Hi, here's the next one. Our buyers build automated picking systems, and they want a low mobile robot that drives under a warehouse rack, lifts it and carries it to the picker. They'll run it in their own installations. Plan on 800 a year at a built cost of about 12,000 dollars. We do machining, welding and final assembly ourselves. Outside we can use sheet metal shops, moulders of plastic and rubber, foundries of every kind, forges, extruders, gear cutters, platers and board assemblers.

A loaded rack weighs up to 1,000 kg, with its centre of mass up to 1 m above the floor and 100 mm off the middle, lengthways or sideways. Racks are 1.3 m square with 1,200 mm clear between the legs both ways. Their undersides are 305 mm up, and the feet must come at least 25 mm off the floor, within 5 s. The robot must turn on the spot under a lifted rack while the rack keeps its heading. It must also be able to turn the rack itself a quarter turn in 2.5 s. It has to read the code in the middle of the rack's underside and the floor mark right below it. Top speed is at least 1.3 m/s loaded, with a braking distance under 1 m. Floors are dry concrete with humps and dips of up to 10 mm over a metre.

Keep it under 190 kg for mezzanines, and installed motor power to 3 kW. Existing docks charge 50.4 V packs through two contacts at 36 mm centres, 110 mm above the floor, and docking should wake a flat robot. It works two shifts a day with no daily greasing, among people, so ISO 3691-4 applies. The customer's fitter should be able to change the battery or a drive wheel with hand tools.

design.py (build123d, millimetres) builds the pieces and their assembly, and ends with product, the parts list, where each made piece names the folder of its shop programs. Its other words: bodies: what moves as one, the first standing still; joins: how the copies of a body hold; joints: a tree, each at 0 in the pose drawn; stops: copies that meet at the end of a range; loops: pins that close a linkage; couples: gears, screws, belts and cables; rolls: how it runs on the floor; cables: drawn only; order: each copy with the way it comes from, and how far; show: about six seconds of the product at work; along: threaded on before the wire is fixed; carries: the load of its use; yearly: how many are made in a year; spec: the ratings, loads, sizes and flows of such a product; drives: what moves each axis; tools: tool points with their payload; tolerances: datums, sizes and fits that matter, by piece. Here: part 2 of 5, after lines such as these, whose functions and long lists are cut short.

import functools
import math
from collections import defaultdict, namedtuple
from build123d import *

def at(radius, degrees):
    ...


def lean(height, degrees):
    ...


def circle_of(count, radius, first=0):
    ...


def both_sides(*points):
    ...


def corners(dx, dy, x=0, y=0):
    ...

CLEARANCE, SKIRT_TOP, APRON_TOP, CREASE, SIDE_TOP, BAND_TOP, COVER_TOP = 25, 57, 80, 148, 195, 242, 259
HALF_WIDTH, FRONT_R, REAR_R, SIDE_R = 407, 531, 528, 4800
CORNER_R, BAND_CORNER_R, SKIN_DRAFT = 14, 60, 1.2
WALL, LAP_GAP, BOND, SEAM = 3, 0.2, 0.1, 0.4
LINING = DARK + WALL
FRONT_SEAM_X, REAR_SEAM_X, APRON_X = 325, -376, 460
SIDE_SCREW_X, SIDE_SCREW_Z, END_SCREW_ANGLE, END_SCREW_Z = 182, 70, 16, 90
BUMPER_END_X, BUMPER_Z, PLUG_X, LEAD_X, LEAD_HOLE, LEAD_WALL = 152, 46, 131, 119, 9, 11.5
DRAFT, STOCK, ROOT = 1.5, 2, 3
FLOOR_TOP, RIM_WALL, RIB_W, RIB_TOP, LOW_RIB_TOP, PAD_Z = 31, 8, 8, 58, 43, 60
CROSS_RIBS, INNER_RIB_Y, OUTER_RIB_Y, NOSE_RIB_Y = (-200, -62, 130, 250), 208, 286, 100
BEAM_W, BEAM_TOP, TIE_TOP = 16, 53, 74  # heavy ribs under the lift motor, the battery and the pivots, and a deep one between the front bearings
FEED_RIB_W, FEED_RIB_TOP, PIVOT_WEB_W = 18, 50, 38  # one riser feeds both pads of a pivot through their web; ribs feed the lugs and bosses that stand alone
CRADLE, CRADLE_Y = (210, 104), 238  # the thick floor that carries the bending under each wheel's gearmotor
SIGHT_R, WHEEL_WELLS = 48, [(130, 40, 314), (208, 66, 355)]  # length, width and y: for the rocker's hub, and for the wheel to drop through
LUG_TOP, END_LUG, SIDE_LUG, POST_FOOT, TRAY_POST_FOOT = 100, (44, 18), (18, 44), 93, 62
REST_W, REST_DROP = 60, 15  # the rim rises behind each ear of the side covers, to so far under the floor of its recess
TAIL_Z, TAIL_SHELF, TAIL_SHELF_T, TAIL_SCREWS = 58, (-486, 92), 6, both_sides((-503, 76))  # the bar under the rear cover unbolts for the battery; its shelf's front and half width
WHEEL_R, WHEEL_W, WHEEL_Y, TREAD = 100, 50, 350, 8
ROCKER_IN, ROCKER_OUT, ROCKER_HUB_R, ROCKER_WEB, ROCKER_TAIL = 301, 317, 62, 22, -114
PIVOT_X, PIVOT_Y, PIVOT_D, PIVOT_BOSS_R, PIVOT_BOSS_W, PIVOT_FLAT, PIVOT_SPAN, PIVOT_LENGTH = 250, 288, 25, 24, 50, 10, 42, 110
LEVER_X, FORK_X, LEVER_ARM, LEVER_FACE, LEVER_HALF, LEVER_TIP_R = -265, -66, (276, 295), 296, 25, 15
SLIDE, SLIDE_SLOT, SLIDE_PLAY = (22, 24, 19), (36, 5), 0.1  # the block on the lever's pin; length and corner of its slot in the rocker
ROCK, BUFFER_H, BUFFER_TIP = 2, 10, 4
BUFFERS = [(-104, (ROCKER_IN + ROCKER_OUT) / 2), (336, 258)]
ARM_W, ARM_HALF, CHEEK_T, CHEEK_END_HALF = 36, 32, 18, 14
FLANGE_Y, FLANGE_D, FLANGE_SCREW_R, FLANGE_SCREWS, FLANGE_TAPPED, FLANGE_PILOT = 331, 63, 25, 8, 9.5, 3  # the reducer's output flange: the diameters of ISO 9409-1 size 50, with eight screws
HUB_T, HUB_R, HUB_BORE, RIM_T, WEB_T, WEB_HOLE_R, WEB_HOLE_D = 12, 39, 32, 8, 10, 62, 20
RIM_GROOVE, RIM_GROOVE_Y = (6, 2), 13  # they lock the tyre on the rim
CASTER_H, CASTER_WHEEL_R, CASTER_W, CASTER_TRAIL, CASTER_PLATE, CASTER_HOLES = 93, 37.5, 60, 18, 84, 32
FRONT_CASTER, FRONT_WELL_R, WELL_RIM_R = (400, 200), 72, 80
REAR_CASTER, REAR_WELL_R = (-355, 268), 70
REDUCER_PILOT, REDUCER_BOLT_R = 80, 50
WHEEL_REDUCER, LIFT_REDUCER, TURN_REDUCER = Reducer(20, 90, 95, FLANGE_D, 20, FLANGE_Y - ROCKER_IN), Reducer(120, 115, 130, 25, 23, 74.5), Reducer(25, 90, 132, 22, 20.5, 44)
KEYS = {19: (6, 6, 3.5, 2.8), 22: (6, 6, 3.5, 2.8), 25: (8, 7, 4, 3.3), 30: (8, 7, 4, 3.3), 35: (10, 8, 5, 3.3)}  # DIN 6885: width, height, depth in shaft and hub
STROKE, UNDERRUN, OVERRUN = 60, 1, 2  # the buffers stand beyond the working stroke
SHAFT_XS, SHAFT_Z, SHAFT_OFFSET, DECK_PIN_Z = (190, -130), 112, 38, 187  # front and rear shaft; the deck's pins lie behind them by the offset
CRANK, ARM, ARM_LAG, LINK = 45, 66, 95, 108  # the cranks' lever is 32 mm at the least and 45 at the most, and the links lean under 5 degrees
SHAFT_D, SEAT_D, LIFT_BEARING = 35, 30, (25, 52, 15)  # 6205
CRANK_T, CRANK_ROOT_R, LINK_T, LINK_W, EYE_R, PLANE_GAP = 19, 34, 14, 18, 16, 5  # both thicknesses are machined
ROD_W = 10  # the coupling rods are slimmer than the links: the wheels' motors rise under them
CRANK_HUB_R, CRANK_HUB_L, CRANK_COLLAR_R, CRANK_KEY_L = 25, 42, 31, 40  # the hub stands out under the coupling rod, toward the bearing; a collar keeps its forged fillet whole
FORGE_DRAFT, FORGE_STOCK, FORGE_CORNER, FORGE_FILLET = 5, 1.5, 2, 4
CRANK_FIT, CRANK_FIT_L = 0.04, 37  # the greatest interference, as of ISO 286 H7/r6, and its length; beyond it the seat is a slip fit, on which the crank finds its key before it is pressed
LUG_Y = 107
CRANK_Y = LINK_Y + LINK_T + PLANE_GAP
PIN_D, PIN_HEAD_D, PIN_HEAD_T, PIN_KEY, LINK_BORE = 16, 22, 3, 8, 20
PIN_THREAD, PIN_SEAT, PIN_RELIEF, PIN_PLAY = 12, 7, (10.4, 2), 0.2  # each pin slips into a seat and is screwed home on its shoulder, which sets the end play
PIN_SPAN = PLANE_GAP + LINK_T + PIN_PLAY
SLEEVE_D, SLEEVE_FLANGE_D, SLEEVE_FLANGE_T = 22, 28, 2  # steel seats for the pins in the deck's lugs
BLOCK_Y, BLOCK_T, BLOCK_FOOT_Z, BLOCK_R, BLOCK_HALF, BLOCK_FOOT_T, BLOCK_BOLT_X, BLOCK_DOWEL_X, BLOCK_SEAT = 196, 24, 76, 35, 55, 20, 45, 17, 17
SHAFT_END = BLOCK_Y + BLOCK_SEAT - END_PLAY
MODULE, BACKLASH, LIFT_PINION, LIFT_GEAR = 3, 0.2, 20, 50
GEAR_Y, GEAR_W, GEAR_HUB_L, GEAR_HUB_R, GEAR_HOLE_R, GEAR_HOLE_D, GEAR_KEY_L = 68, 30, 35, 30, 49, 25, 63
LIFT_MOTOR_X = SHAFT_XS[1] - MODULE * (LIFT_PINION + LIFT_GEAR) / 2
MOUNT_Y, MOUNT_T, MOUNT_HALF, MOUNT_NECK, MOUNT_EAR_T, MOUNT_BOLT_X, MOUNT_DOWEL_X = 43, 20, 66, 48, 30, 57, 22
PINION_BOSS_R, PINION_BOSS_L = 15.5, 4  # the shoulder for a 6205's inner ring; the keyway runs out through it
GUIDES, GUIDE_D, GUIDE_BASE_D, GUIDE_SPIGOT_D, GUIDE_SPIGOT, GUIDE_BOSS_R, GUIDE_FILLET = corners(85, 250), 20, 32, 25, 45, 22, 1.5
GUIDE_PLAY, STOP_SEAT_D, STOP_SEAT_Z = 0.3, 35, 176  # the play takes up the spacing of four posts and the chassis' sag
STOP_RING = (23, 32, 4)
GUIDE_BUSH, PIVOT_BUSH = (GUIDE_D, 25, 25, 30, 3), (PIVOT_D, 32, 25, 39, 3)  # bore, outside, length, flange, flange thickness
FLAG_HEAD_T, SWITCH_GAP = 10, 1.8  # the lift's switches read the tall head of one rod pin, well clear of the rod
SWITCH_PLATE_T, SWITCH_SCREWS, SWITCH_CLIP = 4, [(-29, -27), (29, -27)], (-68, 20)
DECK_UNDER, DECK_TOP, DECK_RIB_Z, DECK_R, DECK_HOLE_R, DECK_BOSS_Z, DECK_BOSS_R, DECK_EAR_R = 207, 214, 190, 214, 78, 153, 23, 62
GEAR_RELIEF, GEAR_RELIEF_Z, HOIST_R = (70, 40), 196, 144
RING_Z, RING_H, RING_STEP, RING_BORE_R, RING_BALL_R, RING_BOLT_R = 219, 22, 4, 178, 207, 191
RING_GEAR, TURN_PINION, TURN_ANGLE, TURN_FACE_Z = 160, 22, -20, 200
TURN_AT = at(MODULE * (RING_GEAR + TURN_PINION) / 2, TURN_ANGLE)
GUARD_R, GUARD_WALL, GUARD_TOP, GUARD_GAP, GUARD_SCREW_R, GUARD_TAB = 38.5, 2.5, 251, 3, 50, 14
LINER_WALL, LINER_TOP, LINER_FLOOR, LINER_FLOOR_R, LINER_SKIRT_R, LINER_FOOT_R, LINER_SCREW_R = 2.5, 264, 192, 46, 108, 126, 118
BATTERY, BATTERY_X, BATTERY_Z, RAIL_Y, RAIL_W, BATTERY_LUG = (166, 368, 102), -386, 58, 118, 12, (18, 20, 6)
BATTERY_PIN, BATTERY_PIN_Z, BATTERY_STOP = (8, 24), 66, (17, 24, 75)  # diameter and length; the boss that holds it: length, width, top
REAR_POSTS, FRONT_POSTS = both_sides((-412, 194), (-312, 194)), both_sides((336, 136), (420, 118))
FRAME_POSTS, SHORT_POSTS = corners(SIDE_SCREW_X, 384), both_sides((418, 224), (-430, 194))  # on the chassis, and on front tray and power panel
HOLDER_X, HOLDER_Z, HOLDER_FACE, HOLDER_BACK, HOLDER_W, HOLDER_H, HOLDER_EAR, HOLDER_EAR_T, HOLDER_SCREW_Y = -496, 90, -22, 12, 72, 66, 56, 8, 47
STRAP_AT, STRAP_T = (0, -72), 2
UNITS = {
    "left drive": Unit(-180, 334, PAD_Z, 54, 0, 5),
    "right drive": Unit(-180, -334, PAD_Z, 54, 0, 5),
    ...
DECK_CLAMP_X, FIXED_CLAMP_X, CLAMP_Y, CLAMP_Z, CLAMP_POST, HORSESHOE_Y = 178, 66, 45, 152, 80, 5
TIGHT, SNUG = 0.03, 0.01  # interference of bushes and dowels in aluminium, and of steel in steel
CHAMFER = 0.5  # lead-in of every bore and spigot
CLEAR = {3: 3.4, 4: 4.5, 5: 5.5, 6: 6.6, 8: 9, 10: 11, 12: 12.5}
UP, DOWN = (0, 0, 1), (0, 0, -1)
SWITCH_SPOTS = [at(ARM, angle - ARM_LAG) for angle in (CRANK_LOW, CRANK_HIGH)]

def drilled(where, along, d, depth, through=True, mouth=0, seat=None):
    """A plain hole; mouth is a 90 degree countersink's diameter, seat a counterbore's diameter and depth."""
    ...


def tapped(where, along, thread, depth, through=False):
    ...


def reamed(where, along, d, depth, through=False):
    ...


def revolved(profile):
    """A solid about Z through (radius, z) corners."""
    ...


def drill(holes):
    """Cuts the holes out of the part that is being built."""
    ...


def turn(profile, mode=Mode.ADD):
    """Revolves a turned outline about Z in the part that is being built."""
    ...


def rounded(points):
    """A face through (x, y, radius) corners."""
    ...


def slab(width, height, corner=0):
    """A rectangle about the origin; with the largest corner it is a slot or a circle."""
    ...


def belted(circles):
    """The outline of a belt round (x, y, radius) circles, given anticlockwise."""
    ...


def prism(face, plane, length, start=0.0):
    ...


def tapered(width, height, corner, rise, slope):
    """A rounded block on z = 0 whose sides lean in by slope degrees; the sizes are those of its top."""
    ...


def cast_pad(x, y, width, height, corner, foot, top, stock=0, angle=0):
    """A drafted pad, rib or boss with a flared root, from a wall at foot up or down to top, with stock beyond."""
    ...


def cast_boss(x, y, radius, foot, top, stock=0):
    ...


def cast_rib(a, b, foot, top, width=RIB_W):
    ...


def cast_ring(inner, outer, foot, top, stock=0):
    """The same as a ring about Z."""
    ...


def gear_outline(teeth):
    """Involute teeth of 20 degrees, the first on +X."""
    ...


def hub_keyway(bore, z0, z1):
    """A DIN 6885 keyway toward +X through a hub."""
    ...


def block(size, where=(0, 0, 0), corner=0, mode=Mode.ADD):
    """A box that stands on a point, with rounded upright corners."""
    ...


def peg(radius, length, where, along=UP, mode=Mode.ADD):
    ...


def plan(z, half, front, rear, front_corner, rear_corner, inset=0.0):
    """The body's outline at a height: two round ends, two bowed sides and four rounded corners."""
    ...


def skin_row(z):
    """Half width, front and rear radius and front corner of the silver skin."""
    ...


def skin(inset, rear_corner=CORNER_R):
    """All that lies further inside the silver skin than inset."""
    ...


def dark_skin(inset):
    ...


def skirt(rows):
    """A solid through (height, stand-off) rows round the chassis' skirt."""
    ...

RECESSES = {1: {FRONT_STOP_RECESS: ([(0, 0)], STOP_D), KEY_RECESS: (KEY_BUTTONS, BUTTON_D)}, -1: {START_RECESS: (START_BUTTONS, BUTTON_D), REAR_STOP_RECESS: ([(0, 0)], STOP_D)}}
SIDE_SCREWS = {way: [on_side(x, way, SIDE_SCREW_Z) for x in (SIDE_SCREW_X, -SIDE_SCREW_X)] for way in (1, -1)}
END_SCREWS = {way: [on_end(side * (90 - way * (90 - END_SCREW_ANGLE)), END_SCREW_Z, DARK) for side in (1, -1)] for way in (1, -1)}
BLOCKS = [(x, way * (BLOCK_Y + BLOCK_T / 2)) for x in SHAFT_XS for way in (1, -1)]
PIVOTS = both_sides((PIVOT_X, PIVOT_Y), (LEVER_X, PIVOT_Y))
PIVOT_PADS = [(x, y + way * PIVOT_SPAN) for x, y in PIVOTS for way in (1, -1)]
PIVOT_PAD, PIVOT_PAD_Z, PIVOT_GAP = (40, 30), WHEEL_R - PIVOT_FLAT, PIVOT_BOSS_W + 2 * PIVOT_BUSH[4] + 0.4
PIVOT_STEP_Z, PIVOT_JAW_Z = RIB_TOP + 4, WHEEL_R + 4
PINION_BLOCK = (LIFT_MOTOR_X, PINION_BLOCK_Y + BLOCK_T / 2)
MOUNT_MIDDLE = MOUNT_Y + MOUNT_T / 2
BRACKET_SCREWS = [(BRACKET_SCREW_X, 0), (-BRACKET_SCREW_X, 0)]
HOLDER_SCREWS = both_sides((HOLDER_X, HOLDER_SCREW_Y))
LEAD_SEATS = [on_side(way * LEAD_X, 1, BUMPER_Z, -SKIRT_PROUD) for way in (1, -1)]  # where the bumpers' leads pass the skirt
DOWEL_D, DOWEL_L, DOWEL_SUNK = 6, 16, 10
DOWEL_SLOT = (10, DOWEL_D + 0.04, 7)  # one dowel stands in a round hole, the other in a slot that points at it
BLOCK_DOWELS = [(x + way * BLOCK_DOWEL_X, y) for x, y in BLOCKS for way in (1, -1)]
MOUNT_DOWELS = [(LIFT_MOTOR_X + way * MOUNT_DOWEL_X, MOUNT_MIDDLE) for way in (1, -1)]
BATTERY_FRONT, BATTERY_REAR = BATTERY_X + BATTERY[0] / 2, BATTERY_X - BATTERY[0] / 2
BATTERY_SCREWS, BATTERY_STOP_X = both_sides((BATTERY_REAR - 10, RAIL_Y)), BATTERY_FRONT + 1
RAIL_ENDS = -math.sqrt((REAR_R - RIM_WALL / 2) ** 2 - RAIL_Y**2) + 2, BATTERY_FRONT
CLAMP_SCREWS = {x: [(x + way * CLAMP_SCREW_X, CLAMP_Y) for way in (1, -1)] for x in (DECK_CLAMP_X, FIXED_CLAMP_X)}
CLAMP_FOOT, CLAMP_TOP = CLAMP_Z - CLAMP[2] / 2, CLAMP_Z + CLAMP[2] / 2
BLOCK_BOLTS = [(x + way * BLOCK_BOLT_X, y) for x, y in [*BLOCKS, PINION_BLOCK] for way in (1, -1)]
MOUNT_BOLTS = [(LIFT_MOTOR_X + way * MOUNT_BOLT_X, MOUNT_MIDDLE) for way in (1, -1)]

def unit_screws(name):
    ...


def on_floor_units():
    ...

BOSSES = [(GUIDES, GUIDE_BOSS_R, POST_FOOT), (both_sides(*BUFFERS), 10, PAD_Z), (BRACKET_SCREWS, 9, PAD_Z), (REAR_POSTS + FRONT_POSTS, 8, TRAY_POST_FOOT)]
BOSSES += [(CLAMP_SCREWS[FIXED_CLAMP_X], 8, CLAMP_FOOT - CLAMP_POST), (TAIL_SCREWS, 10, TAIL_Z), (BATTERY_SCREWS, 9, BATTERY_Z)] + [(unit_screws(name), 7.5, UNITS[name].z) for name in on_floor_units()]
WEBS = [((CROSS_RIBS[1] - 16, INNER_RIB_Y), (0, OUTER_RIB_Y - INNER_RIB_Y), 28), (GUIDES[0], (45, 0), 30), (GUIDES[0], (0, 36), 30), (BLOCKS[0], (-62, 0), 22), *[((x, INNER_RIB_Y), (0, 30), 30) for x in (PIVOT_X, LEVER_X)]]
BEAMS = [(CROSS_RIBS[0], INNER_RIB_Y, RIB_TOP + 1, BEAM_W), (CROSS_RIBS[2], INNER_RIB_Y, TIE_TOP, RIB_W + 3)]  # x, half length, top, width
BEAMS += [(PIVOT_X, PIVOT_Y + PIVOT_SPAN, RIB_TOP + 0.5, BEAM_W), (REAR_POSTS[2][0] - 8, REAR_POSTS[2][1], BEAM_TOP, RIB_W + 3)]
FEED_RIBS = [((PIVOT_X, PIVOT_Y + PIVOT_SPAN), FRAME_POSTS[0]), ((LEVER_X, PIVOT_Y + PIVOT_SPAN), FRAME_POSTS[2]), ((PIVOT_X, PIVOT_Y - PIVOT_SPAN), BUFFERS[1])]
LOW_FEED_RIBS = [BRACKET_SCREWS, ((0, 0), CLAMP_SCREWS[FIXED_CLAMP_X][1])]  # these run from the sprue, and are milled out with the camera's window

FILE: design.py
LOW_FEED_RIBS += [((CROSS_RIBS[0], 0), (BATTERY_STOP_X + BATTERY_STOP[0] / 2, 0)), *zip(both_sides((BUFFERS[0][0] + 12, OUTER_RIB_Y - 8)), both_sides(BUFFERS[0]))]
LOW_FEED_RIBS += zip(*[both_sides((x, NOSE_RIB_Y + 7)) for x in (FRONT_POSTS[2][0] - 6, FRONT_R - 16)])


def apron(way, foot):
    """The solid end of the body under an end cover; its ends are blunted."""
    half = round(math.sqrt((FRONT_R if way > 0 else REAR_R) ** 2 - (APRON_X + 6) ** 2))
    return skin(0) & Pos(way * (APRON_X + SEAM + 101), 0, foot) * tapered(200, 2 * half, 1, APRON_TOP - foot, DRAFT)


def ear_rest(recess):
    """The solid body behind a side cover's ear, which takes the push on its buttons."""
    foot, top = SKIRT_TOP - 1, recess.z - recess.height / 2 - REST_DROP
    return skin(WALL) & Rot(0, 0, recess.angle) * Pos(REAR_R, 0, foot) * tapered(4 * RIM_WALL, REST_W, 1, top - foot, DRAFT)


def chassis_pocket():
    rows = (FLOOR_TOP, RIM_WALL + ROOT), (FLOOR_TOP + ROOT, RIM_WALL), (LUG_TOP, RIM_WALL)
    return Solid.make_loft([plan(z, *skin_row(APRON_TOP), CORNER_R + 10, inset + lean(APRON_TOP - z, DRAFT)) for z, inset in rows], ruled=True)


def chassis_casting(stock=0):
    """A ribbed floor whose rim is the silver skirt; with stock on the pads it is the raw casting."""
    rib = lambda a, b, top=RIB_TOP: cast_rib(a, b, FLOOR_TOP, top)
    pad = lambda spots, width, height, top: [cast_pad(x, y, width, height, 5, FLOOR_TOP, top, stock) for x, y in spots]
    wells = [(x, y, radius) for spot, radius in ((FRONT_CASTER, FRONT_WELL_R), (REAR_CASTER, REAR_WELL_R)) for x, y in both_sides(spot)]
    with BuildPart() as casting:
        add(skirt([(CLEARANCE, 0), (SKIRT_TOP, 0)]))
        add(apron(1, SKIRT_TOP - 1))
        add([ear_rest(recess) for side in RECESSES.values() for recess in side])
        add(chassis_pocket(), mode=Mode.SUBTRACT)
        # lugs that the covers are screwed to
        lugs = [lug & skin(WALL) for lug in pad(corners(SIDE_SCREW_X, HALF_WIDTH - 11), *SIDE_LUG, POST_FOOT)]
        for x, y, _ in (seat.origin for seat in END_SCREWS[1]):
            lugs.append(cast_pad(x, y, *END_LUG, 5, FLOOR_TOP, LUG_TOP, angle=math.degrees(math.atan2(y, x))) & dark_skin(LINING))
        add(lugs)
        # ribs, low where the wheel motors cross them
        ribs = [rib((x, -half), (x, half)) for x, half in zip(CROSS_RIBS, (OUTER_RIB_Y, OUTER_RIB_Y, HALF_WIDTH - 6, HALF_WIDTH - 11))]
        ribs += [cast_rib((x, -half), (x, half), FLOOR_TOP, top, width) for x, half, top, width in BEAMS]
        for way in (1, -1):
            for y, rear, front, width in ((INNER_RIB_Y, BATTERY_FRONT - 9, FRONT_CASTER[0] - FRONT_WELL_R - 2, BEAM_W), (OUTER_RIB_Y, LEVER_X, CROSS_RIBS[2], RIB_W)):
                ribs += [cast_rib((x0, way * y), (x1, way * y), FLOOR_TOP, RIB_TOP - 0.5, width) for x0, x1 in ((rear, CROSS_RIBS[1]), (-CROSS_RIBS[1], front))]
            ribs.append(cast_rib((LEVER_X, way * INNER_RIB_Y), (LEVER_X, way * (PIVOT_Y + PIVOT_SPAN)), FLOOR_TOP, BEAM_TOP, BEAM_W))
            ribs.append(cast_pad(0, way * CRADLE_Y, *CRADLE, 10, FLOOR_TOP, LOW_RIB_TOP))
            ribs.append(rib((CROSS_RIBS[3], way * NOSE_RIB_Y), (FRONT_R - 13, way * NOSE_RIB_Y)))
            for (x, y), (dx, dy), width in WEBS:
                ribs.append(cast_rib((x, way * y), (x + dx, way * (y + dy)), FLOOR_TOP, RIB_TOP - 2, width))
        ribs += [cast_rib(a, b, FLOOR_TOP, FEED_RIB_TOP, FEED_RIB_W) for ends in FEED_RIBS for a, b in zip(*map(both_sides, ends))]
        ribs += [cast_rib(a, b, FLOOR_TOP, LOW_RIB_TOP + 1, FEED_RIB_W) for a, b in LOW_FEED_RIBS]
        ribs += [cast_rib((x, y - PIVOT_SPAN), (x, y + PIVOT_SPAN), FLOOR_TOP, PAD_Z, PIVOT_WEB_W) for x, y in PIVOTS]
        ribs += [Pos(x, y) * cast_ring(radius, WELL_RIM_R, FLOOR_TOP, RIB_TOP - 1.5) for x, y, radius in wells[:2]]
        ribs.append(rib((-REAR_R + 6, 0), (BATTERY_FRONT + 9, 0), LOW_RIB_TOP))
        add([*ribs, cast_ring(SIGHT_R - stock - 1, SIGHT_R + RIB_W, FLOOR_TOP, LOW_RIB_TOP + 2), cast_pad(BATTERY_STOP_X + BATTERY_STOP[0] / 2, 0, *BATTERY_STOP[:2], 4, FLOOR_TOP, BATTERY_STOP[2])])
        # machined pads
        pads = pad(BLOCKS, 2 * BLOCK_HALF, BLOCK_T, BLOCK_FOOT_Z) + pad([PINION_BLOCK], 2 * BLOCK_HALF, BEAM_W, BLOCK_FOOT_Z)
        pads += [cast_pad(x, y, *PIVOT_PAD, 5, FLOOR_TOP, PIVOT_JAW_Z) for x, y in PIVOT_PADS]
        pads += pad([(LIFT_MOTOR_X, MOUNT_MIDDLE + 1)], 2 * MOUNT_HALF, MOUNT_T - 1, PAD_Z) + pad(both_sides((sum(RAIL_ENDS) / 2, RAIL_Y)), RAIL_ENDS[1] - RAIL_ENDS[0], RAIL_W, BATTERY_Z)
        add(pads + [cast_boss(x, y, radius, FLOOR_TOP, top, stock) for spots, radius, top in BOSSES for x, y in spots])
        # openings for the casters, the wheels and the floor camera
        openings = [Pos(x, y, LUG_TOP) * Rot(180, 0, 0) * tapered(2 * (r - 1.2), 2 * (r - 1.2), r - 1.2, LUG_TOP - CLEARANCE + 1, 1) for x, y, r in wells]
        openings += [Pos(0, way * y, FLOOR_TOP + ROOT + 1) * Rot(180, 0, 0) * tapered(length, width, 10, 12, 3) for length, width, y in WHEEL_WELLS for way in (1, -1)]
        add(openings + ([] if stock else [Solid.make_cylinder(SIGHT_R, LUG_TOP)]), mode=Mode.SUBTRACT)
    return casting.part


def lug_holes(seats):
    return [tapped(seat.offset(-WALL).origin, -seat.z_dir, 5, 11) for seat in seats]


def chassis_holes():
    down = lambda spots, z, thread, depth: [tapped((x, y, z), DOWN, thread, depth) for x, y in spots]
    holes = down(BLOCK_BOLTS, BLOCK_FOOT_Z, 8, 19) + down(MOUNT_BOLTS, PAD_Z, 8, 19) + down(PIVOT_PADS, PIVOT_PAD_Z, 10, 29)
    holes += down(TAIL_SCREWS, TAIL_Z, 8, 16) + down(BATTERY_SCREWS, BATTERY_Z, 6, 16) + down(CLAMP_SCREWS[FIXED_CLAMP_X], CLAMP_FOOT - CLAMP_POST, 6, 14)
    holes += down(both_sides(*BUFFERS), PAD_Z, 6, 14) + down(REAR_POSTS + FRONT_POSTS, TRAY_POST_FOOT, 6, 14) + down(FRAME_POSTS, POST_FOOT, 6, 13) + down(BRACKET_SCREWS, PAD_Z, 5, 13)
    holes += [tapped((*STRAP_AT, CLEARANCE), UP, 5, FLOOR_TOP - CLEARANCE, True), reamed((BATTERY_STOP_X, 0, BATTERY_PIN_Z), (1, 0, 0), BATTERY_PIN[0] - TIGHT, BATTERY_PIN[1] / 2)]
    for name in on_floor_units():
        holes += down(unit_screws(name), UNITS[name].z, 5, 14)
    for spots, z in ((BLOCK_DOWELS, BLOCK_FOOT_Z), (MOUNT_DOWELS, PAD_Z)):
        holes += [reamed((x, y, z), DOWN, DOWEL_D - TIGHT, DOWEL_SUNK) for x, y in spots]
    holes += [reamed((x, y, POST_FOOT), DOWN, GUIDE_SPIGOT_D, GUIDE_SPIGOT + 1) for x, y in GUIDES]
    holes += [drilled((x, y, CLEARANCE), UP, CLEAR[8], 20, mouth=18) for x, y in GUIDES]
    holes += lug_holes([*SIDE_SCREWS[1], *SIDE_SCREWS[-1], *END_SCREWS[1]])
    return holes + [drilled(seat.origin, -seat.z_dir, LEAD_HOLE, 14, mouth=12) for seat in LEAD_SEATS]


def make_chassis():
    with BuildPart() as chassis:
        add(chassis_casting())
        with BuildSketch(Plane.XY.offset(PIVOT_STEP_Z)):  # faces that the bushes of rockers and levers run against
            with Locations(*PIVOTS):
                RectangleRounded(PIVOT_PAD[0] + 24, PIVOT_GAP, 8)
        extrude(amount=50, mode=Mode.SUBTRACT)
        with BuildSketch(Plane.XY.offset(PIVOT_PAD_Z)):  # a groove across both pads holds each pin square to the robot
            with Locations(*PIVOTS):
                Rectangle(PIVOT_D, 2 * PIVOT_SPAN + PIVOT_PAD[1] + 4)
        extrude(amount=20, mode=Mode.SUBTRACT)
        drill(chassis_holes())
    return chassis.part


def tail_casting(stock=0):
    """The rear apron with a shelf, two bosses for the contact holder and two lugs for the rear cover; with stock it is the raw casting."""
    shelf_top = TAIL_Z + TAIL_SHELF_T
    with BuildPart() as casting:
        add(apron(-1, TAIL_Z))
        add(chassis_pocket(), mode=Mode.SUBTRACT)
        add(skin(WALL) & Pos(TAIL_SHELF[0] - 30, 0, TAIL_Z) * tapered(60, 2 * TAIL_SHELF[1], 6, TAIL_SHELF_T, 2 * DRAFT))
        for x, y, _ in (seat.origin for seat in END_SCREWS[-1]):
            add(Pos(x, y, TAIL_Z) * Rot(0, 0, math.degrees(math.atan2(y, x))) * tapered(*END_LUG, 5, LUG_TOP - TAIL_Z, DRAFT) & dark_skin(LINING))
        add([cast_boss(x, y, 6.5, shelf_top, HOLDER_Z, stock) for x, y in HOLDER_SCREWS])
    return casting.part


TAIL_HOLES = [drilled((x, y, TAIL_Z + TAIL_SHELF_T), DOWN, CLEAR[8], TAIL_SHELF_T, mouth=18) for x, y in TAIL_SCREWS]
TAIL_HOLES += [tapped((x, y, HOLDER_Z), DOWN, 5, 14) for x, y in HOLDER_SCREWS] + lug_holes(END_SCREWS[-1])


def make_tail_bar():
    with BuildPart() as bar:
        add(tail_casting())
        drill(TAIL_HOLES)
    return bar.part


def stop_half(x):
    """Half the rocker's depth over a buffer, which it meets at the end of its swing."""
    return round(WHEEL_R - PAD_Z - BUFFER_H - lean(abs(x - PIVOT_X) + BUFFER_TIP, ROCK), 1)


ROCKER_PAD_T = 2 * (WHEEL_R - CASTER_H)
ROCKER_BOLTS = circle_of(4, REDUCER_BOLT_R, 45)


CASTER_ROOM, WALL_ROOM = CASTER_PLATE / 2 + 3, CASTER_PLATE / 2 + 8  # from the caster's axis to the cheek, and to the wall behind it
PAD_CUTTER_R, PAD_CUTTER_CORNER = 10, 4


def rocker_plan():
    """From the tail past the hub and the pivot to a head round the caster's plate."""
    (x, y), web = FRONT_CASTER, [(ROCKER_IN + ROCKER_OUT + way * ROCKER_WEB) / 2 for way in (-1, 1)]
    arm, wall, cheek = (PIVOT_Y - ARM_W / 2, PIVOT_Y + ARM_W / 2), x - WALL_ROOM - CHEEK_T - ROOT, y + CASTER_ROOM + CHEEK_T + ROOT
    inner = [(ROCKER_TAIL, web[0], 5), (95, web[0], 60), (PIVOT_X - 30, arm[0], 60), (PIVOT_X + 40, arm[0], 30), (wall, y + 20, 30), (wall, y - CASTER_ROOM, 10), (x + CASTER_ROOM, y - CASTER_ROOM, 12)]
    outer = [(x + CASTER_ROOM, cheek - 8, 12), (wall + 20, cheek + 4, 60), (PIVOT_X + 40, arm[1], 60), (PIVOT_X - 40, arm[1], 60), (75, web[1], 60), (ROCKER_TAIL, web[1], 5)]
    return rounded(inner + outer)

def pivot_boss(x):
    """The upper half of a boss for two pivot bushes, with stock on its ends."""
    return Solid.make_cylinder(PIVOT_BOSS_R, 100, Plane((x, PIVOT_Y - 50, 0), z_dir=(0, 1, 0))) & Pos(x, PIVOT_Y) * tapered(80, PIVOT_BOSS_W + 2 * STOCK, 4, PIVOT_BOSS_R + 1, DRAFT)


def rocker_casting():
    """About the left wheel's axle. It is the same above and below, so turned over it serves the right side."""
    tail, stop, pad, (x, y) = stop_half(BUFFERS[0][0]), stop_half(BUFFERS[1][0]), ROCKER_PAD_T / 2 + STOCK, FRONT_CASTER
    upper = [(ROCKER_TAIL - 5, tail, 0), (-96, tail, 8), (-31, ROCKER_HUB_R, 48), (33, ROCKER_HUB_R, 48), (75, ARM_HALF, 20), (PIVOT_X + 35, ARM_HALF, 60), (BUFFERS[1][0] - 16, stop, 60), (x - 35, stop, 60), (x + 50, CHEEK_END_HALF, 0)]
    with BuildPart() as casting:
        extrude(rocker_plan(), ROCKER_HUB_R + 1, UP, taper=1)
        add(pivot_boss(PIVOT_X))
        add(prism(rounded([(ROCKER_TAIL - 5, 0, 0), *upper, (x + 50, 0, 0)]), Plane.XZ, -300, -100), mode=Mode.INTERSECT)
        with BuildPart(mode=Mode.SUBTRACT) as recess:  # it leaves a deep wall behind the caster's pad and a cheek outside it
            add(Pos(x + CASTER_ROOM + 20 - WALL_ROOM, y - 18, pad + 40) * Rot(180, 0, 0) * tapered(2 * CASTER_ROOM + 40, 2 * CASTER_ROOM + 40, 12, 40, DRAFT))
            fillet(recess.edges().group_by(Axis.Z)[0], 4)
        mirror(about=Plane.XY)
    return casting.part


ROCKER_FACE = (ROCKER_TAIL - 4, 64)  # hub and tail are faced on both sides
ROCKER_HOLES = [drilled((x, ROCKER_OUT, z), (0, -1, 0), CLEAR[8], ROCKER_OUT - ROCKER_IN) for x, z in ROCKER_BOLTS]
ROCKER_PAD_HOLES = [drilled((x, y, ROCKER_PAD_T / 2), DOWN, CLEAR[8], ROCKER_PAD_T) for x, y in corners(CASTER_HOLES, CASTER_HOLES, *FRONT_CASTER)]


def bore_through(d, where, along, length):
    """A bore with a lead-in at each end."""
    r = d / 2
    side = [(r + CHAMFER, -1), (r + CHAMFER, 0), (r, CHAMFER), (r, length - CHAMFER), (r + CHAMFER, length), (r + CHAMFER, length + 1)]
    add(Plane(where, z_dir=along) * revolved([(0, -1), *side, (0, length + 1)]), mode=Mode.SUBTRACT)


def pad_room(way):
    """What is milled over or under the caster's pad: it ends in round corners at wall and cheek."""
    (x, y), reach = FRONT_CASTER, CASTER_PLATE / 2
    with BuildPart(mode=Mode.PRIVATE) as room:
        with BuildSketch(Plane.XZ.offset(-y - reach - PAD_CUTTER_CORNER)):
            with Locations((x + reach, way * (ROCKER_PAD_T / 2 + 40))):
                RectangleRounded(4 * reach + 2 * PAD_CUTTER_R, 80, PAD_CUTTER_R)
        extrude(amount=3 * reach)
        fillet(room.edges().group_by(Axis.Y)[-1], PAD_CUTTER_CORNER)
    return room.part


def pivot_seat(x):
    """Faces a pivot's boss and bores it for the bushes."""
    for way in (1, -1):
        peg(PIVOT_BOSS_R + 1, 10, (x, PIVOT_Y + way * PIVOT_BOSS_W / 2, 0), (0, way, 0), Mode.SUBTRACT)
    bore_through(PIVOT_BUSH[1] - TIGHT, (x, PIVOT_Y - PIVOT_BOSS_W / 2, 0), (0, 1, 0), PIVOT_BOSS_W)


def slide_slot():
    return Pos(FORK_X, 0) * slab(SLIDE_SLOT[0], SLIDE[1] + SLIDE_PLAY, SLIDE_SLOT[1])


def make_rocker():
    with BuildPart() as rocker:
        add(rocker_casting())
        for way, hub in ((1, ROCKER_OUT), (-1, ROCKER_IN)):
            add(Pos(sum(ROCKER_FACE) / 2, hub + way * 5) * Box(ROCKER_FACE[1] - ROCKER_FACE[0], 10, 3 * ROCKER_HUB_R, mode=Mode.PRIVATE), mode=Mode.SUBTRACT)
            add(pad_room(way), mode=Mode.SUBTRACT)
        bore_through(REDUCER_PILOT, (0, ROCKER_IN, 0), (0, 1, 0), ROCKER_OUT - ROCKER_IN)
        pivot_seat(PIVOT_X)
        add(prism(slide_slot(), Plane.XZ, -ROCKER_WEB, 1 - ROCKER_IN), mode=Mode.SUBTRACT)
        drill(ROCKER_HOLES + ROCKER_PAD_HOLES)
    return rocker.part


def pin_thread(where, along, length=CRANK_T):
    return tapped(where, along, PIN_THREAD, length, True)


def pin_seat(hole):
    """A link pin's seat, with its lead-in, and the thread behind it."""
    r = PIN_D / 2
    drill([hole])
    add(Plane(hole.at, z_dir=hole.along) * revolved([(0, -1), (r + CHAMFER, -1), (r + CHAMFER, 0), (r, CHAMFER), (r, PIN_SEAT), (0, PIN_SEAT)]), mode=Mode.SUBTRACT)


LEVER_PAD_END, LEVER_TIP_FROM = REAR_CASTER[0] + CASTER_ROOM, FORK_X - 2 * LEVER_TIP_R
LEVER_PIN = pin_thread((FORK_X, LEVER_FACE, 0), (0, -1, 0), LEVER_FACE - LEVER_ARM[0])
LEVER_PAD_HOLES = [drilled((x, y, ROCKER_PAD_T / 2), DOWN, CLEAR[8], ROCKER_PAD_T) for x, y in corners(CASTER_HOLES, CASTER_HOLES, *REAR_CASTER)]


def lever_plan():
    """From the caster's pad past the pivot to the tip, which has stock on its outer side."""
    (x, y), (inner, outer), tip = REAR_CASTER, LEVER_ARM, FORK_X + LEVER_TIP_R + 2
    neck, side = (PIVOT_Y - PIVOT_BOSS_W / 2 + 4, PIVOT_Y + PIVOT_BOSS_W / 2 - 4), PIVOT_Y + PIVOT_BOSS_W / 2 + STOCK + 1
    near = [(x - CASTER_ROOM, y - CASTER_ROOM, 12), (LEVER_PAD_END, y - CASTER_ROOM, 12), (LEVER_X - PIVOT_BOSS_R - 6, neck[0], 8), (LEVER_X + 12, neck[0], 10), (LEVER_X + 45, inner, 30), (tip, inner, 0)]
    far = [(tip, LEVER_FACE + STOCK, 0), (LEVER_TIP_FROM, LEVER_FACE + STOCK, 5), (LEVER_TIP_FROM - 8, outer, 5), (LEVER_X + 32, outer, 10), (LEVER_X + 14, neck[1], 10), (LEVER_X - PIVOT_BOSS_R, neck[1], 10), (LEVER_PAD_END, side, 10), (x - CASTER_ROOM, side, 12)]
    return rounded(near + far)


def lever_casting():
    """About the left pivot's height. Like the rocker it is the same above and below."""
    rear, pad, tip = REAR_CASTER[0] - CASTER_ROOM - 5, ROCKER_PAD_T / 2 + STOCK, FORK_X + LEVER_TIP_R
    upper = [(rear, 0, 0), (rear, pad, 0), (LEVER_PAD_END + 5, pad, 8), (LEVER_X - 18, LEVER_HALF, 8), (LEVER_X + 18, LEVER_HALF, 20), (LEVER_X + 50, LEVER_HALF - 5, 30), (tip, LEVER_TIP_R, LEVER_TIP_R - 3), (tip + 0.5, 0, 0)]
    with BuildPart() as casting:
        extrude(lever_plan(), LEVER_HALF + 1, UP, taper=1)
        add(prism(rounded(upper), Plane.XZ, -300, -100), mode=Mode.INTERSECT)
        add(pivot_boss(LEVER_X))
        mirror(about=Plane.XY)
    return casting.part


def make_lever():
    with BuildPart() as lever:
        add(lever_casting())
        for face in (ROCKER_PAD_T / 2, -ROCKER_PAD_T / 2 - 10):
            block((100, 120, 10), (LEVER_PAD_END - 50, REAR_CASTER[1], face), mode=Mode.SUBTRACT)
        block((100, 10, 50), (FORK_X, LEVER_FACE + 5, -25), mode=Mode.SUBTRACT)
        pivot_seat(LEVER_X)
        pin_seat(LEVER_PIN)
        drill(LEVER_PAD_HOLES)
    return lever.part


SLIDE_BORE = PIN_D + 0.03


def make_slide_block():  # greased; it shifts half a millimetre in its slot
    with BuildPart() as slide:
        block(SLIDE, corner=2)
        bore_through(SLIDE_BORE, (0, 0, 0), UP, SLIDE[2])
    return slide.part


PIVOT_PROFILE = [(0, -PIVOT_LENGTH / 2), (PIVOT_D / 2 - 0.02, -PIVOT_LENGTH / 2, 1), (PIVOT_D / 2 - 0.02, PIVOT_LENGTH / 2, 1), (0, PIVOT_LENGTH / 2)]
PIVOT_FLAT_FROM = PIVOT_GAP / 2 - 0.2
PIVOT_HOLES = [drilled((PIVOT_FLAT, 0, way * PIVOT_SPAN), (-1, 0, 0), CLEAR[10] - 0.5, 2 * PIVOT_FLAT) for way in (1, -1)]


def make_pivot_pin():
    with BuildPart() as pin:
        turn(PIVOT_PROFILE)
        for side, end in corners(1, 1):
            add(prism(Pos(side * (PIVOT_FLAT + 5), 0) * slab(10, 30), Plane.XY, end * 40, end * PIVOT_FLAT_FROM), mode=Mode.SUBTRACT)
        drill(PIVOT_HOLES)
    return pin.part


# Hub and tyre have Z along the axle, measured from the robot's middle
RIM_R, RIM_IN, RIM_OUT = WHEEL_R - TREAD, WHEEL_Y - WHEEL_W / 2, WHEEL_Y + WHEEL_W / 2
HUB_IN, HUB_OUT, WEB_Y, HUB_PILOT_D = FLANGE_Y - FLANGE_PILOT, FLANGE_Y + HUB_T, FLANGE_Y + HUB_T / 2, FLANGE_D + 0.04
HUB_PROFILE = [(HUB_PILOT_D / 2, HUB_IN, CHAMFER), (HUB_PILOT_D / 2, FLANGE_Y), (HUB_BORE / 2, FLANGE_Y, CHAMFER), (HUB_BORE / 2, HUB_OUT, CHAMFER)]
RIM_GROOVES = [(WHEEL_Y + way * RIM_GROOVE_Y - RIM_GROOVE[0] / 2, WHEEL_Y + way * RIM_GROOVE_Y + RIM_GROOVE[0] / 2) for way in (-1, 1)]
HUB_SCREWS = circle_of(FLANGE_SCREWS, FLANGE_SCREW_R)
HUB_HOLES = [drilled((x, y, HUB_OUT), DOWN, CLEAR[6], HUB_T) for x, y in HUB_SCREWS] + [drilled((x, y, WEB_Y + WEB_T / 2), DOWN, WEB_HOLE_D, WEB_T) for x, y in circle_of(6, WEB_HOLE_R)]


def groove(root, z0, z1):
    turn([(root, z0), (root + 5, z0), (root + 5, z1), (root, z1)], Mode.SUBTRACT)


def hub_casting():
    """A dish: hub, web and rim, drafted from the middle of the web, with stock on the faces that are turned."""
    def half(way, hub_end, rim_end):
        hub_z, rim_z, web_z = hub_end + way * STOCK, rim_end + way * STOCK, WEB_Y + way * WEB_T / 2
        hub, rim = lean(abs(hub_z - WEB_Y), DRAFT), lean(abs(rim_z - WEB_Y), DRAFT)
        return [(0, hub_z, 0), (HUB_R, hub_z, 0), (HUB_R + hub, web_z, 2), (RIM_R - RIM_T - rim, web_z, ROOT), (RIM_R - RIM_T, rim_z, 0), (RIM_R + STOCK, rim_z, 0)]

    with BuildPart() as casting:
        with BuildSketch(Plane.XZ):
            add(rounded([*half(-1, HUB_IN, RIM_IN), (RIM_R + STOCK + lean(RIM_OUT + STOCK - WEB_Y, DRAFT), WEB_Y, 0), *half(1, HUB_OUT, RIM_OUT)[::-1]]))
        revolve(axis=Axis.Z)
    return casting.part


def make_wheel_hub():  # bolts to the reducer's flange from outside; the rim is knurled and primed for the tyre
    with BuildPart() as hub:
        add(hub_casting())
        turn([*HUB_PROFILE, (WEB_HOLE_R, HUB_OUT), (WEB_HOLE_R, RIM_OUT), (RIM_R, RIM_OUT), (RIM_R, RIM_IN), (WEB_HOLE_R, RIM_IN), (WEB_HOLE_R, HUB_IN)], Mode.INTERSECT)
        for z0, z1 in RIM_GROOVES:
            groove(RIM_R - RIM_GROOVE[1], z0, z1)
        drill(HUB_HOLES)
    return hub.part


TYRE_CROWN = 0.5


def make_tyre():  # polyurethane, moulded onto the rim and into its grooves
    with BuildPart() as tyre:
        with BuildSketch(Plane.XZ):
            add(rounded([(RIM_R, RIM_IN, 0), (WHEEL_R - TYRE_CROWN, RIM_IN, 3), (WHEEL_R, WHEEL_Y, 0), (WHEEL_R - TYRE_CROWN, RIM_OUT, 3), (RIM_R, RIM_OUT, 0)]))
        revolve(axis=Axis.Z)
        for z0, z1 in RIM_GROOVES:
            turn([(RIM_R - RIM_GROOVE[1], z0), (RIM_R, z0), (RIM_R, z1), (RIM_R - RIM_GROOVE[1], z1)])
    return tyre.part


# ================================================================ lift

LIFT_SEAT_END = SHAFT_END - LIFT_BEARING[2]  # the bearings stop on the shaft's own shoulders
SHAFT_R, PRESS_R, SLIP_R, JOURNAL_R = SHAFT_D / 2 - 0.025, (SEAT_D + CRANK_FIT) / 2, SEAT_D / 2 - 0.01, (LIFT_BEARING[0] + SNUG) / 2
PRESS_END = CRANK_Y + CRANK_FIT_L
SHAFT_HALF = [
    (SHAFT_R, CRANK_Y, CHAMFER), (PRESS_R, CRANK_Y), (PRESS_R, PRESS_END), (SLIP_R, PRESS_END), (SLIP_R, LIFT_SEAT_END, CHAMFER),
    (JOURNAL_R, LIFT_SEAT_END), (JOURNAL_R, SHAFT_END, 1), (0, SHAFT_END)]
SHAFT_PROFILE = [(r, -z, *more) for r, z, *more in SHAFT_HALF[::-1]] + SHAFT_HALF
GEAR_KEY_Y, CRANK_KEY_Y = GEAR_Y + (GEAR_W - GEAR_HUB_L) / 2, CRANK_Y + CRANK_HUB_L / 2
CRANK_KEYWAYS = [(SEAT_D, way * CRANK_KEY_Y, CRANK_KEY_L + KEYS[SEAT_D][0]) for way in (1, -1)]  # seat, middle, length
GEAR_KEYWAY = (SHAFT_D, GEAR_KEY_Y, GEAR_KEY_L + KEYS[SHAFT_D][0])


def lift_shaft(keyways):
    with BuildPart() as shaft:
        turn(SHAFT_PROFILE)
        for seat, middle, length in keyways:
            width, _, depth, _ = KEYS[seat]
            add(prism(Pos(0, middle) * slab(width, length, width / 2), Plane.YZ, 20, seat / 2 - depth), mode=Mode.SUBTRACT)
    return shaft.part


def make_drive_shaft():
    return lift_shaft([*CRANK_KEYWAYS, GEAR_KEYWAY])


def make_follower_shaft():
    return lift_shaft(CRANK_KEYWAYS)


CRANK_PINS, CRANK_PARTING = [(CRANK, 0), at(ARM, -ARM_LAG)], Plane.XY.offset(CRANK_T / 2)


def crank_outline():
    return belted([(0, 0, CRANK_ROOT_R), (*CRANK_PINS[1], EYE_R - 1), (*CRANK_PINS[0], EYE_R)])


def crank_threads(way):
    """The link's pin is screwed in from the inner side and the rod's from the outer; a crank's Z points to the robot's right."""
    return [pin_thread((x, y, CRANK_T * (side > 0)), (0, 0, -side)) for (x, y), side in zip(CRANK_PINS, (way, -way))]


def crank_hub(way):
    """The hub's two ends along Z: it is flush with the crank's inner side, and stands out from the outer."""
    return (CRANK_T - CRANK_HUB_L, CRANK_T) if way > 0 else (0, CRANK_HUB_L)


def crank_forging(way):
    """Parted in the middle of the arms, with stock on both their sides and on the hub's end."""
    with BuildPart() as forging:
        extrude(CRANK_PARTING * crank_outline(), CRANK_T / 2 + FORGE_STOCK, UP, taper=FORGE_DRAFT)
        fillet(forging.edges().group_by(Axis.Z)[-1], FORGE_CORNER)
        mirror(about=CRANK_PARTING)
        add(Pos(0, 0, CRANK_T) * tapered(2 * CRANK_HUB_R, 2 * CRANK_HUB_R, CRANK_HUB_R, CRANK_HUB_L - CRANK_T + FORGE_STOCK, FORGE_DRAFT))
        fillet(forging.edges(Select.LAST).filter_by(GeomType.CIRCLE).sort_by(Axis.Z)[0], FORGE_FILLET)
        fillet(forging.edges().sort_by(Axis.Z)[-1], FORGE_CORNER)
        if way > 0:
            mirror(about=CRANK_PARTING, mode=Mode.REPLACE)
    return forging.part


def crank(way):  # the short arm lifts, the long one couples the two shafts
    foot, top = crank_hub(way)
    with BuildPart(mode=Mode.PRIVATE) as faced:
        peg(ARM + EYE_R, CRANK_T, (0, 0, 0))
        peg(CRANK_COLLAR_R, CRANK_HUB_L, (0, 0, foot))
    with BuildPart() as arm:
        add(crank_forging(way))
        add(faced.part, mode=Mode.INTERSECT)
        bore_through(SEAT_D, (0, 0, foot), UP, CRANK_HUB_L)
        for hole in crank_threads(way):
            pin_seat(hole)
        hub_keyway(SEAT_D, foot, top)
    return arm.part


def make_left_crank():
    return crank(1)


def make_right_crank():
    return crank(-1)


def bar_outline(length, width):
    with BuildSketch(mode=Mode.PRIVATE) as outline:
        with Locations((0, 0), (length, 0)):
            Circle(EYE_R - 1)
        with Locations((length / 2, 0)):
            Rectangle(length, width)
        fillet([v for v in outline.vertices() if abs(abs(v.Y) - width / 2) < 0.01], 12)
    return outline.sketch.face()


ROD_LENGTH = SHAFT_XS[0] - SHAFT_XS[1]
LINK_HOLES = [reamed((0, 0, LINK_T), DOWN, LINK_BORE, LINK_T, True), reamed((LINK, 0, 0), UP, LINK_BORE, LINK_T, True)]
ROD_HOLES = [reamed((x, 0, 0), UP, LINK_BORE, LINK_T, True) for x in (0, ROD_LENGTH)]


def make_lift_link():
    with BuildPart() as link:
        extrude(bar_outline(LINK, LINK_W), LINK_T, UP)
        drill(LINK_HOLES)
    return link.part


def make_coupling_rod():
    with BuildPart() as rod:
        extrude(bar_outline(ROD_LENGTH, ROD_W), LINK_T, UP)
        drill(ROD_HOLES)
    return rod.part


BUSH_FLANGE = PLANE_GAP - 0.1
BUSH_IN, BUSH_OUT = PIN_D / 2 + 0.05, LINK_BORE / 2 + 0.025  # pressing it in, 0.05 tight, closes its bore by 0.04
BUSH_LAND, BUSH_BEVEL = 0.2, 0.4  # each chamfer ends in a flat, so that the press' punches have no feather edge


def bush_face(inner, outer, z, way):
    """One end of a link bush, from its bore outward."""
    foot = z - way * BUSH_BEVEL
    return [(inner, foot), (inner + BUSH_LAND, foot), (inner + BUSH_LAND + BUSH_BEVEL, z), (outer - BUSH_LAND - BUSH_BEVEL, z), (outer - BUSH_LAND, foot), (outer, foot)]


BUSH_FLANGE_R, BUSH_L = 12, LINK_T - 0.2
LINK_BUSH_PROFILE = [*bush_face(BUSH_IN, BUSH_FLANGE_R, -BUSH_FLANGE, -1), (BUSH_FLANGE_R, 0), (BUSH_OUT, 0), *bush_face(BUSH_IN, BUSH_OUT, BUSH_L, 1)[::-1]]


def make_link_bush():  # sintered and filled with oil for life
    with BuildPart() as bush:
        turn(LINK_BUSH_PROFILE)
    return bush.part


PIN_R, PIN_SHOULDER, PIN_TIP = PIN_D / 2 - 0.01, -PIN_SPAN - PIN_SEAT, -PIN_SPAN - CRANK_T
PIN_GROOVE = (PIN_RELIEF[0] / 2, PIN_SHOULDER - PIN_RELIEF[1], PIN_SHOULDER)
PIN_SOCKET, PIN_SOCKET_DRILLED = 6, 7.5


def pin_profile(head):
    return [(0, PIN_TIP), (PIN_THREAD / 2, PIN_TIP, 0.8), (PIN_THREAD / 2, PIN_SHOULDER), (PIN_R, PIN_SHOULDER, 0.3), (PIN_R, 0), (PIN_HEAD_D / 2, 0), (PIN_HEAD_D / 2, head, CHAMFER), (0, head)]


def shoulder_pin(head):
    """A shoulder screw with a hard, ground journal and a head so thick."""
    with BuildPart() as pin:
        turn(pin_profile(head))
        groove(*PIN_GROOVE)
        drill([drilled((0, 0, head), DOWN, PIN_KEY, PIN_SOCKET_DRILLED, False)])
        hexagon(PIN_KEY, head - PIN_SOCKET, head, Mode.SUBTRACT)
    return pin.part


def make_link_pin():
    return shoulder_pin(PIN_HEAD_T)


def make_flag_pin():
    return shoulder_pin(FLAG_HEAD_T)


SLEEVE_R = SLEEVE_D / 2 + 0.025
SLEEVE_PROFILE = [
    (PIN_THREAD / 2, -CRANK_T), (SLEEVE_R, -CRANK_T, 0.8), (SLEEVE_R, -SLEEVE_FLANGE_T), (SLEEVE_FLANGE_D / 2, -SLEEVE_FLANGE_T), (SLEEVE_FLANGE_D / 2, 0, CHAMFER),
    (PIN_D / 2, 0, CHAMFER), (PIN_D / 2, -PIN_SEAT), (PIN_THREAD / 2, -PIN_SEAT)]


def make_lug_sleeve():  # drawn into its lug on the bench, up to its flange, by a bolt in its own thread
    with BuildPart() as sleeve:
        turn(SLEEVE_PROFILE)
    return sleeve.part


SPACER_L = LIFT_SEAT_END - CRANK_Y - CRANK_HUB_L - 0.1
SPACER_PROFILE = [(SEAT_D / 2 + 0.05, 0, 0.3), (17.5, 0, 1), (17.5, SPACER_L, 1), (SEAT_D / 2 + 0.05, SPACER_L, 0.3)]


def make_shaft_spacer():
    with BuildPart() as spacer:
        turn(SPACER_PROFILE)
    return spacer.part


# Block and mount lie as they are milled: X along the robot, Y up, Z through the bore
BLOCK_FOOT = BLOCK_FOOT_Z - SHAFT_Z
BLOCK_SHOULDER_D, BLOCK_SEAT_D = 46, LIFT_BEARING[1] + 0.02
BLOCK_FOOT_HOLES = [drilled((way * BLOCK_BOLT_X, BLOCK_FOOT, BLOCK_T / 2), (0, 1, 0), CLEAR[8], BLOCK_FOOT_T) for way in (1, -1)]
BLOCK_FOOT_HOLES += [reamed((BLOCK_DOWEL_X, BLOCK_FOOT, BLOCK_T / 2), (0, 1, 0), DOWEL_D + 0.02, 7)]
BLOCK_SLOT_AT = (-BLOCK_DOWEL_X, BLOCK_FOOT, BLOCK_T / 2)
BLOCK_BACK_HOLES = [tapped((x, y, 0), UP, 4, 10) for x, y in SWITCH_SCREWS]


def foot_slot(where):
    """The second dowel's slot, in the foot of the part that is being built."""
    length, width, depth = DOWEL_SLOT
    add(prism(slab(length, width, width / 2), Plane(where, x_dir=(1, 0, 0), z_dir=(0, 1, 0)), depth), mode=Mode.SUBTRACT)


def block_outline():
    right = [(BLOCK_HALF, BLOCK_FOOT, 0), (BLOCK_HALF, BLOCK_FOOT + BLOCK_FOOT_T, 2), (BLOCK_R - 3, BLOCK_FOOT + BLOCK_FOOT_T, 5.5), (BLOCK_R - 3, BLOCK_R - 3, BLOCK_R - 4)]
    return rounded(right + [(-x, y, r) for x, y, r in right[::-1]])


def make_bearing_block():
    with BuildPart() as housing:
        extrude(block_outline(), BLOCK_T, UP)
        seat = BLOCK_SEAT_D / 2
        turn([(0, 0), (BLOCK_SHOULDER_D / 2, 0), (BLOCK_SHOULDER_D / 2, BLOCK_T - BLOCK_SEAT), (seat, BLOCK_T - BLOCK_SEAT), (seat, BLOCK_T - CHAMFER), (seat + CHAMFER, BLOCK_T), (0, BLOCK_T)], Mode.SUBTRACT)
        drill(BLOCK_FOOT_HOLES + BLOCK_BACK_HOLES)
        foot_slot(BLOCK_SLOT_AT)
    return housing.part


MOUNT_FOOT = PAD_Z - SHAFT_Z
MOUNT_SEAT = (15, 8.5)
MOUNT_FACE_HOLES = [drilled((x, y, MOUNT_T), DOWN, CLEAR[8], MOUNT_T, seat=MOUNT_SEAT) for x, y in ROCKER_BOLTS]
MOUNT_FOOT_HOLES = [drilled((way * MOUNT_BOLT_X, MOUNT_FOOT, MOUNT_T / 2), (0, 1, 0), CLEAR[8], MOUNT_EAR_T) for way in (1, -1)]
MOUNT_FOOT_HOLES += [reamed((MOUNT_DOWEL_X, MOUNT_FOOT, MOUNT_T / 2), (0, 1, 0), DOWEL_D + 0.02, 7)]
MOUNT_SLOT_AT = (-MOUNT_DOWEL_X, MOUNT_FOOT, MOUNT_T / 2)


def mount_outline():
    right = [(MOUNT_HALF, MOUNT_FOOT, 0), (MOUNT_HALF, MOUNT_FOOT + MOUNT_EAR_T, 2), (MOUNT_NECK - 3, MOUNT_FOOT + MOUNT_EAR_T, 5.5), (MOUNT_NECK - 3, MOUNT_NECK + 2, 10)]
    return rounded(right + [(-x, y, r) for x, y, r in right[::-1]])


def make_motor_mount():
    with BuildPart() as mount:
        extrude(mount_outline(), MOUNT_T, UP)
        bore_through(REDUCER_PILOT, (0, 0, 0), UP, MOUNT_T)
        drill(MOUNT_FACE_HOLES + MOUNT_FOOT_HOLES)
        foot_slot(MOUNT_SLOT_AT)
    return mount.part


def tip_radius(teeth):
    return MODULE * (teeth + 2) / 2


GEAR_PROFILE = [(SHAFT_D / 2, -GEAR_HUB_L, 1), (GEAR_HUB_R, -GEAR_HUB_L, 1), (GEAR_HUB_R, 0), (tip_radius(LIFT_GEAR), 0), (tip_radius(LIFT_GEAR), GEAR_W), (SHAFT_D / 2, GEAR_W, 1)]
GEAR_HOLES = [drilled((x, y, GEAR_W), DOWN, GEAR_HOLE_D, GEAR_W) for x, y in circle_of(8, GEAR_HOLE_R, 22.5)]
GEAR_SET_SCREW = tapped((GEAR_HUB_R, 0, -GEAR_HUB_L / 2), (-1, 0, 0), 6, GEAR_HUB_R - SHAFT_D / 2 - KEYS[SHAFT_D][3], True)


def make_lift_gear():
    with BuildPart() as gear:
        extrude(gear_outline(LIFT_GEAR), GEAR_W, UP)
        turn([*GEAR_PROFILE[:3], (SHAFT_D / 2, 0)])
        turn([(0, 0), (SHAFT_D / 2, 0), (SHAFT_D / 2, GEAR_W - 1), (SHAFT_D / 2 + 1, GEAR_W), (0, GEAR_W)], Mode.SUBTRACT)
        hub_keyway(SHAFT_D, -GEAR_HUB_L, GEAR_W)
        drill([*GEAR_HOLES, GEAR_SET_SCREW])
    return gear.part


def pinion_width(reducer):
    """Over its faces; it ends just beyond the shaft, or at the bearing on the shaft's end."""
    return reducer.tip - reducer.collar + 0.5 - LIFT_BEARING[2] * (reducer == LIFT_REDUCER)


def pinion(teeth, reducer, boss=0):
    width = pinion_width(reducer)
    with BuildPart() as gear:
        extrude(gear_outline(teeth), width - boss, UP)
        peg(PINION_BOSS_R, width, (0, 0, 0))
        bore_through(reducer.shaft, (0, 0, 0), UP, width)
        hub_keyway(reducer.shaft, 0, width)
    return gear.part


def make_lift_pinion():
    return pinion(LIFT_PINION, LIFT_REDUCER, PINION_BOSS_L)


def make_turn_pinion():
    return pinion(TURN_PINION, TURN_REDUCER)


GUIDE_FOOT, GUIDE_STOP_Z, GUIDE_TOP = POST_FOOT - GUIDE_SPIGOT, DECK_BOSS_Z - GUIDE_BUSH[4] - UNDERRUN - STOP_RING[2], STOP_SEAT_Z + STROKE + OVERRUN + STOP_RING[2]
SLIDE_R, SPIGOT_R = (GUIDE_D - GUIDE_PLAY) / 2, (GUIDE_SPIGOT_D + TIGHT) / 2
GUIDE_PROFILE = [
    (0, GUIDE_FOOT), (SPIGOT_R, GUIDE_FOOT, 1), (SPIGOT_R, POST_FOOT), (GUIDE_BASE_D / 2, POST_FOOT, CHAMFER),
    (GUIDE_BASE_D / 2, GUIDE_STOP_Z, CHAMFER), (SLIDE_R, GUIDE_STOP_Z), (SLIDE_R, GUIDE_TOP, 1), (0, GUIDE_TOP)]
GUIDE_HOLES = [tapped((0, 0, GUIDE_TOP), DOWN, 8, 17), tapped((0, 0, GUIDE_FOOT), UP, 8, 19)]


def make_guide_post():  # pressed deep into its boss; its shoulder and the washer on its head back the lift's buffers
    with BuildPart() as post:
        turn(GUIDE_PROFILE)
        fillet(post.edges().filter_by(GeomType.CIRCLE).sort_by_distance((0, 0, GUIDE_STOP_Z))[0], GUIDE_FILLET)
        drill(GUIDE_HOLES)
    return post.part


def switch_plate_blank():
    with BuildSketch(mode=Mode.PRIVATE) as blank:
        add(belted([(*SWITCH_SCREWS[0], 7), (*SWITCH_SCREWS[1], 7), (*SWITCH_SPOTS[1], 13), (*SWITCH_SPOTS[0], 13)]))
        with Locations((SWITCH_CLIP[0] + 12, SWITCH_CLIP[1] + 1)):  # an ear for the clip that holds the turntable's leads
            RectangleRounded(48, 20, 4)
        with Locations(*SWITCH_SCREWS):
            Circle(CLEAR[4] / 2, mode=Mode.SUBTRACT)
        with Locations(*SWITCH_SPOTS):
            Circle(CLEAR[12] / 2, mode=Mode.SUBTRACT)
        with Locations((0, 18)):
            Circle(22, mode=Mode.SUBTRACT)
    return blank.sketch.face()


def make_switch_plate():
    with BuildPart() as plate:
        extrude(switch_plate_blank(), SWITCH_PLATE_T, UP)
    return plate.part


# ================================================================ deck and disc

LUG_T = CRANK_T - SLEEVE_FLANGE_T
DECK_LUGS = both_sides(*[(x - SHAFT_OFFSET, LUG_Y + LUG_T / 2) for x in SHAFT_XS])
LUG_R = 20
HOIST_EYES = circle_of(3, HOIST_R, 90)  # M10 threads for eye bolts, under the centre plate
RING_SCREWS = circle_of(8, RING_BOLT_R, 22.5)
TURN_SCREWS = corners(*at(REDUCER_BOLT_R, 45), *TURN_AT)

LINER_SCREWS = circle_of(3, LINER_SCREW_R)
GUARD_SCREWS = [at(GUARD_SCREW_R, angle) for angle in (-90, 0, 90)]
RING_PILOT_H, TURN_SEAT = 3, (14.5, 3)
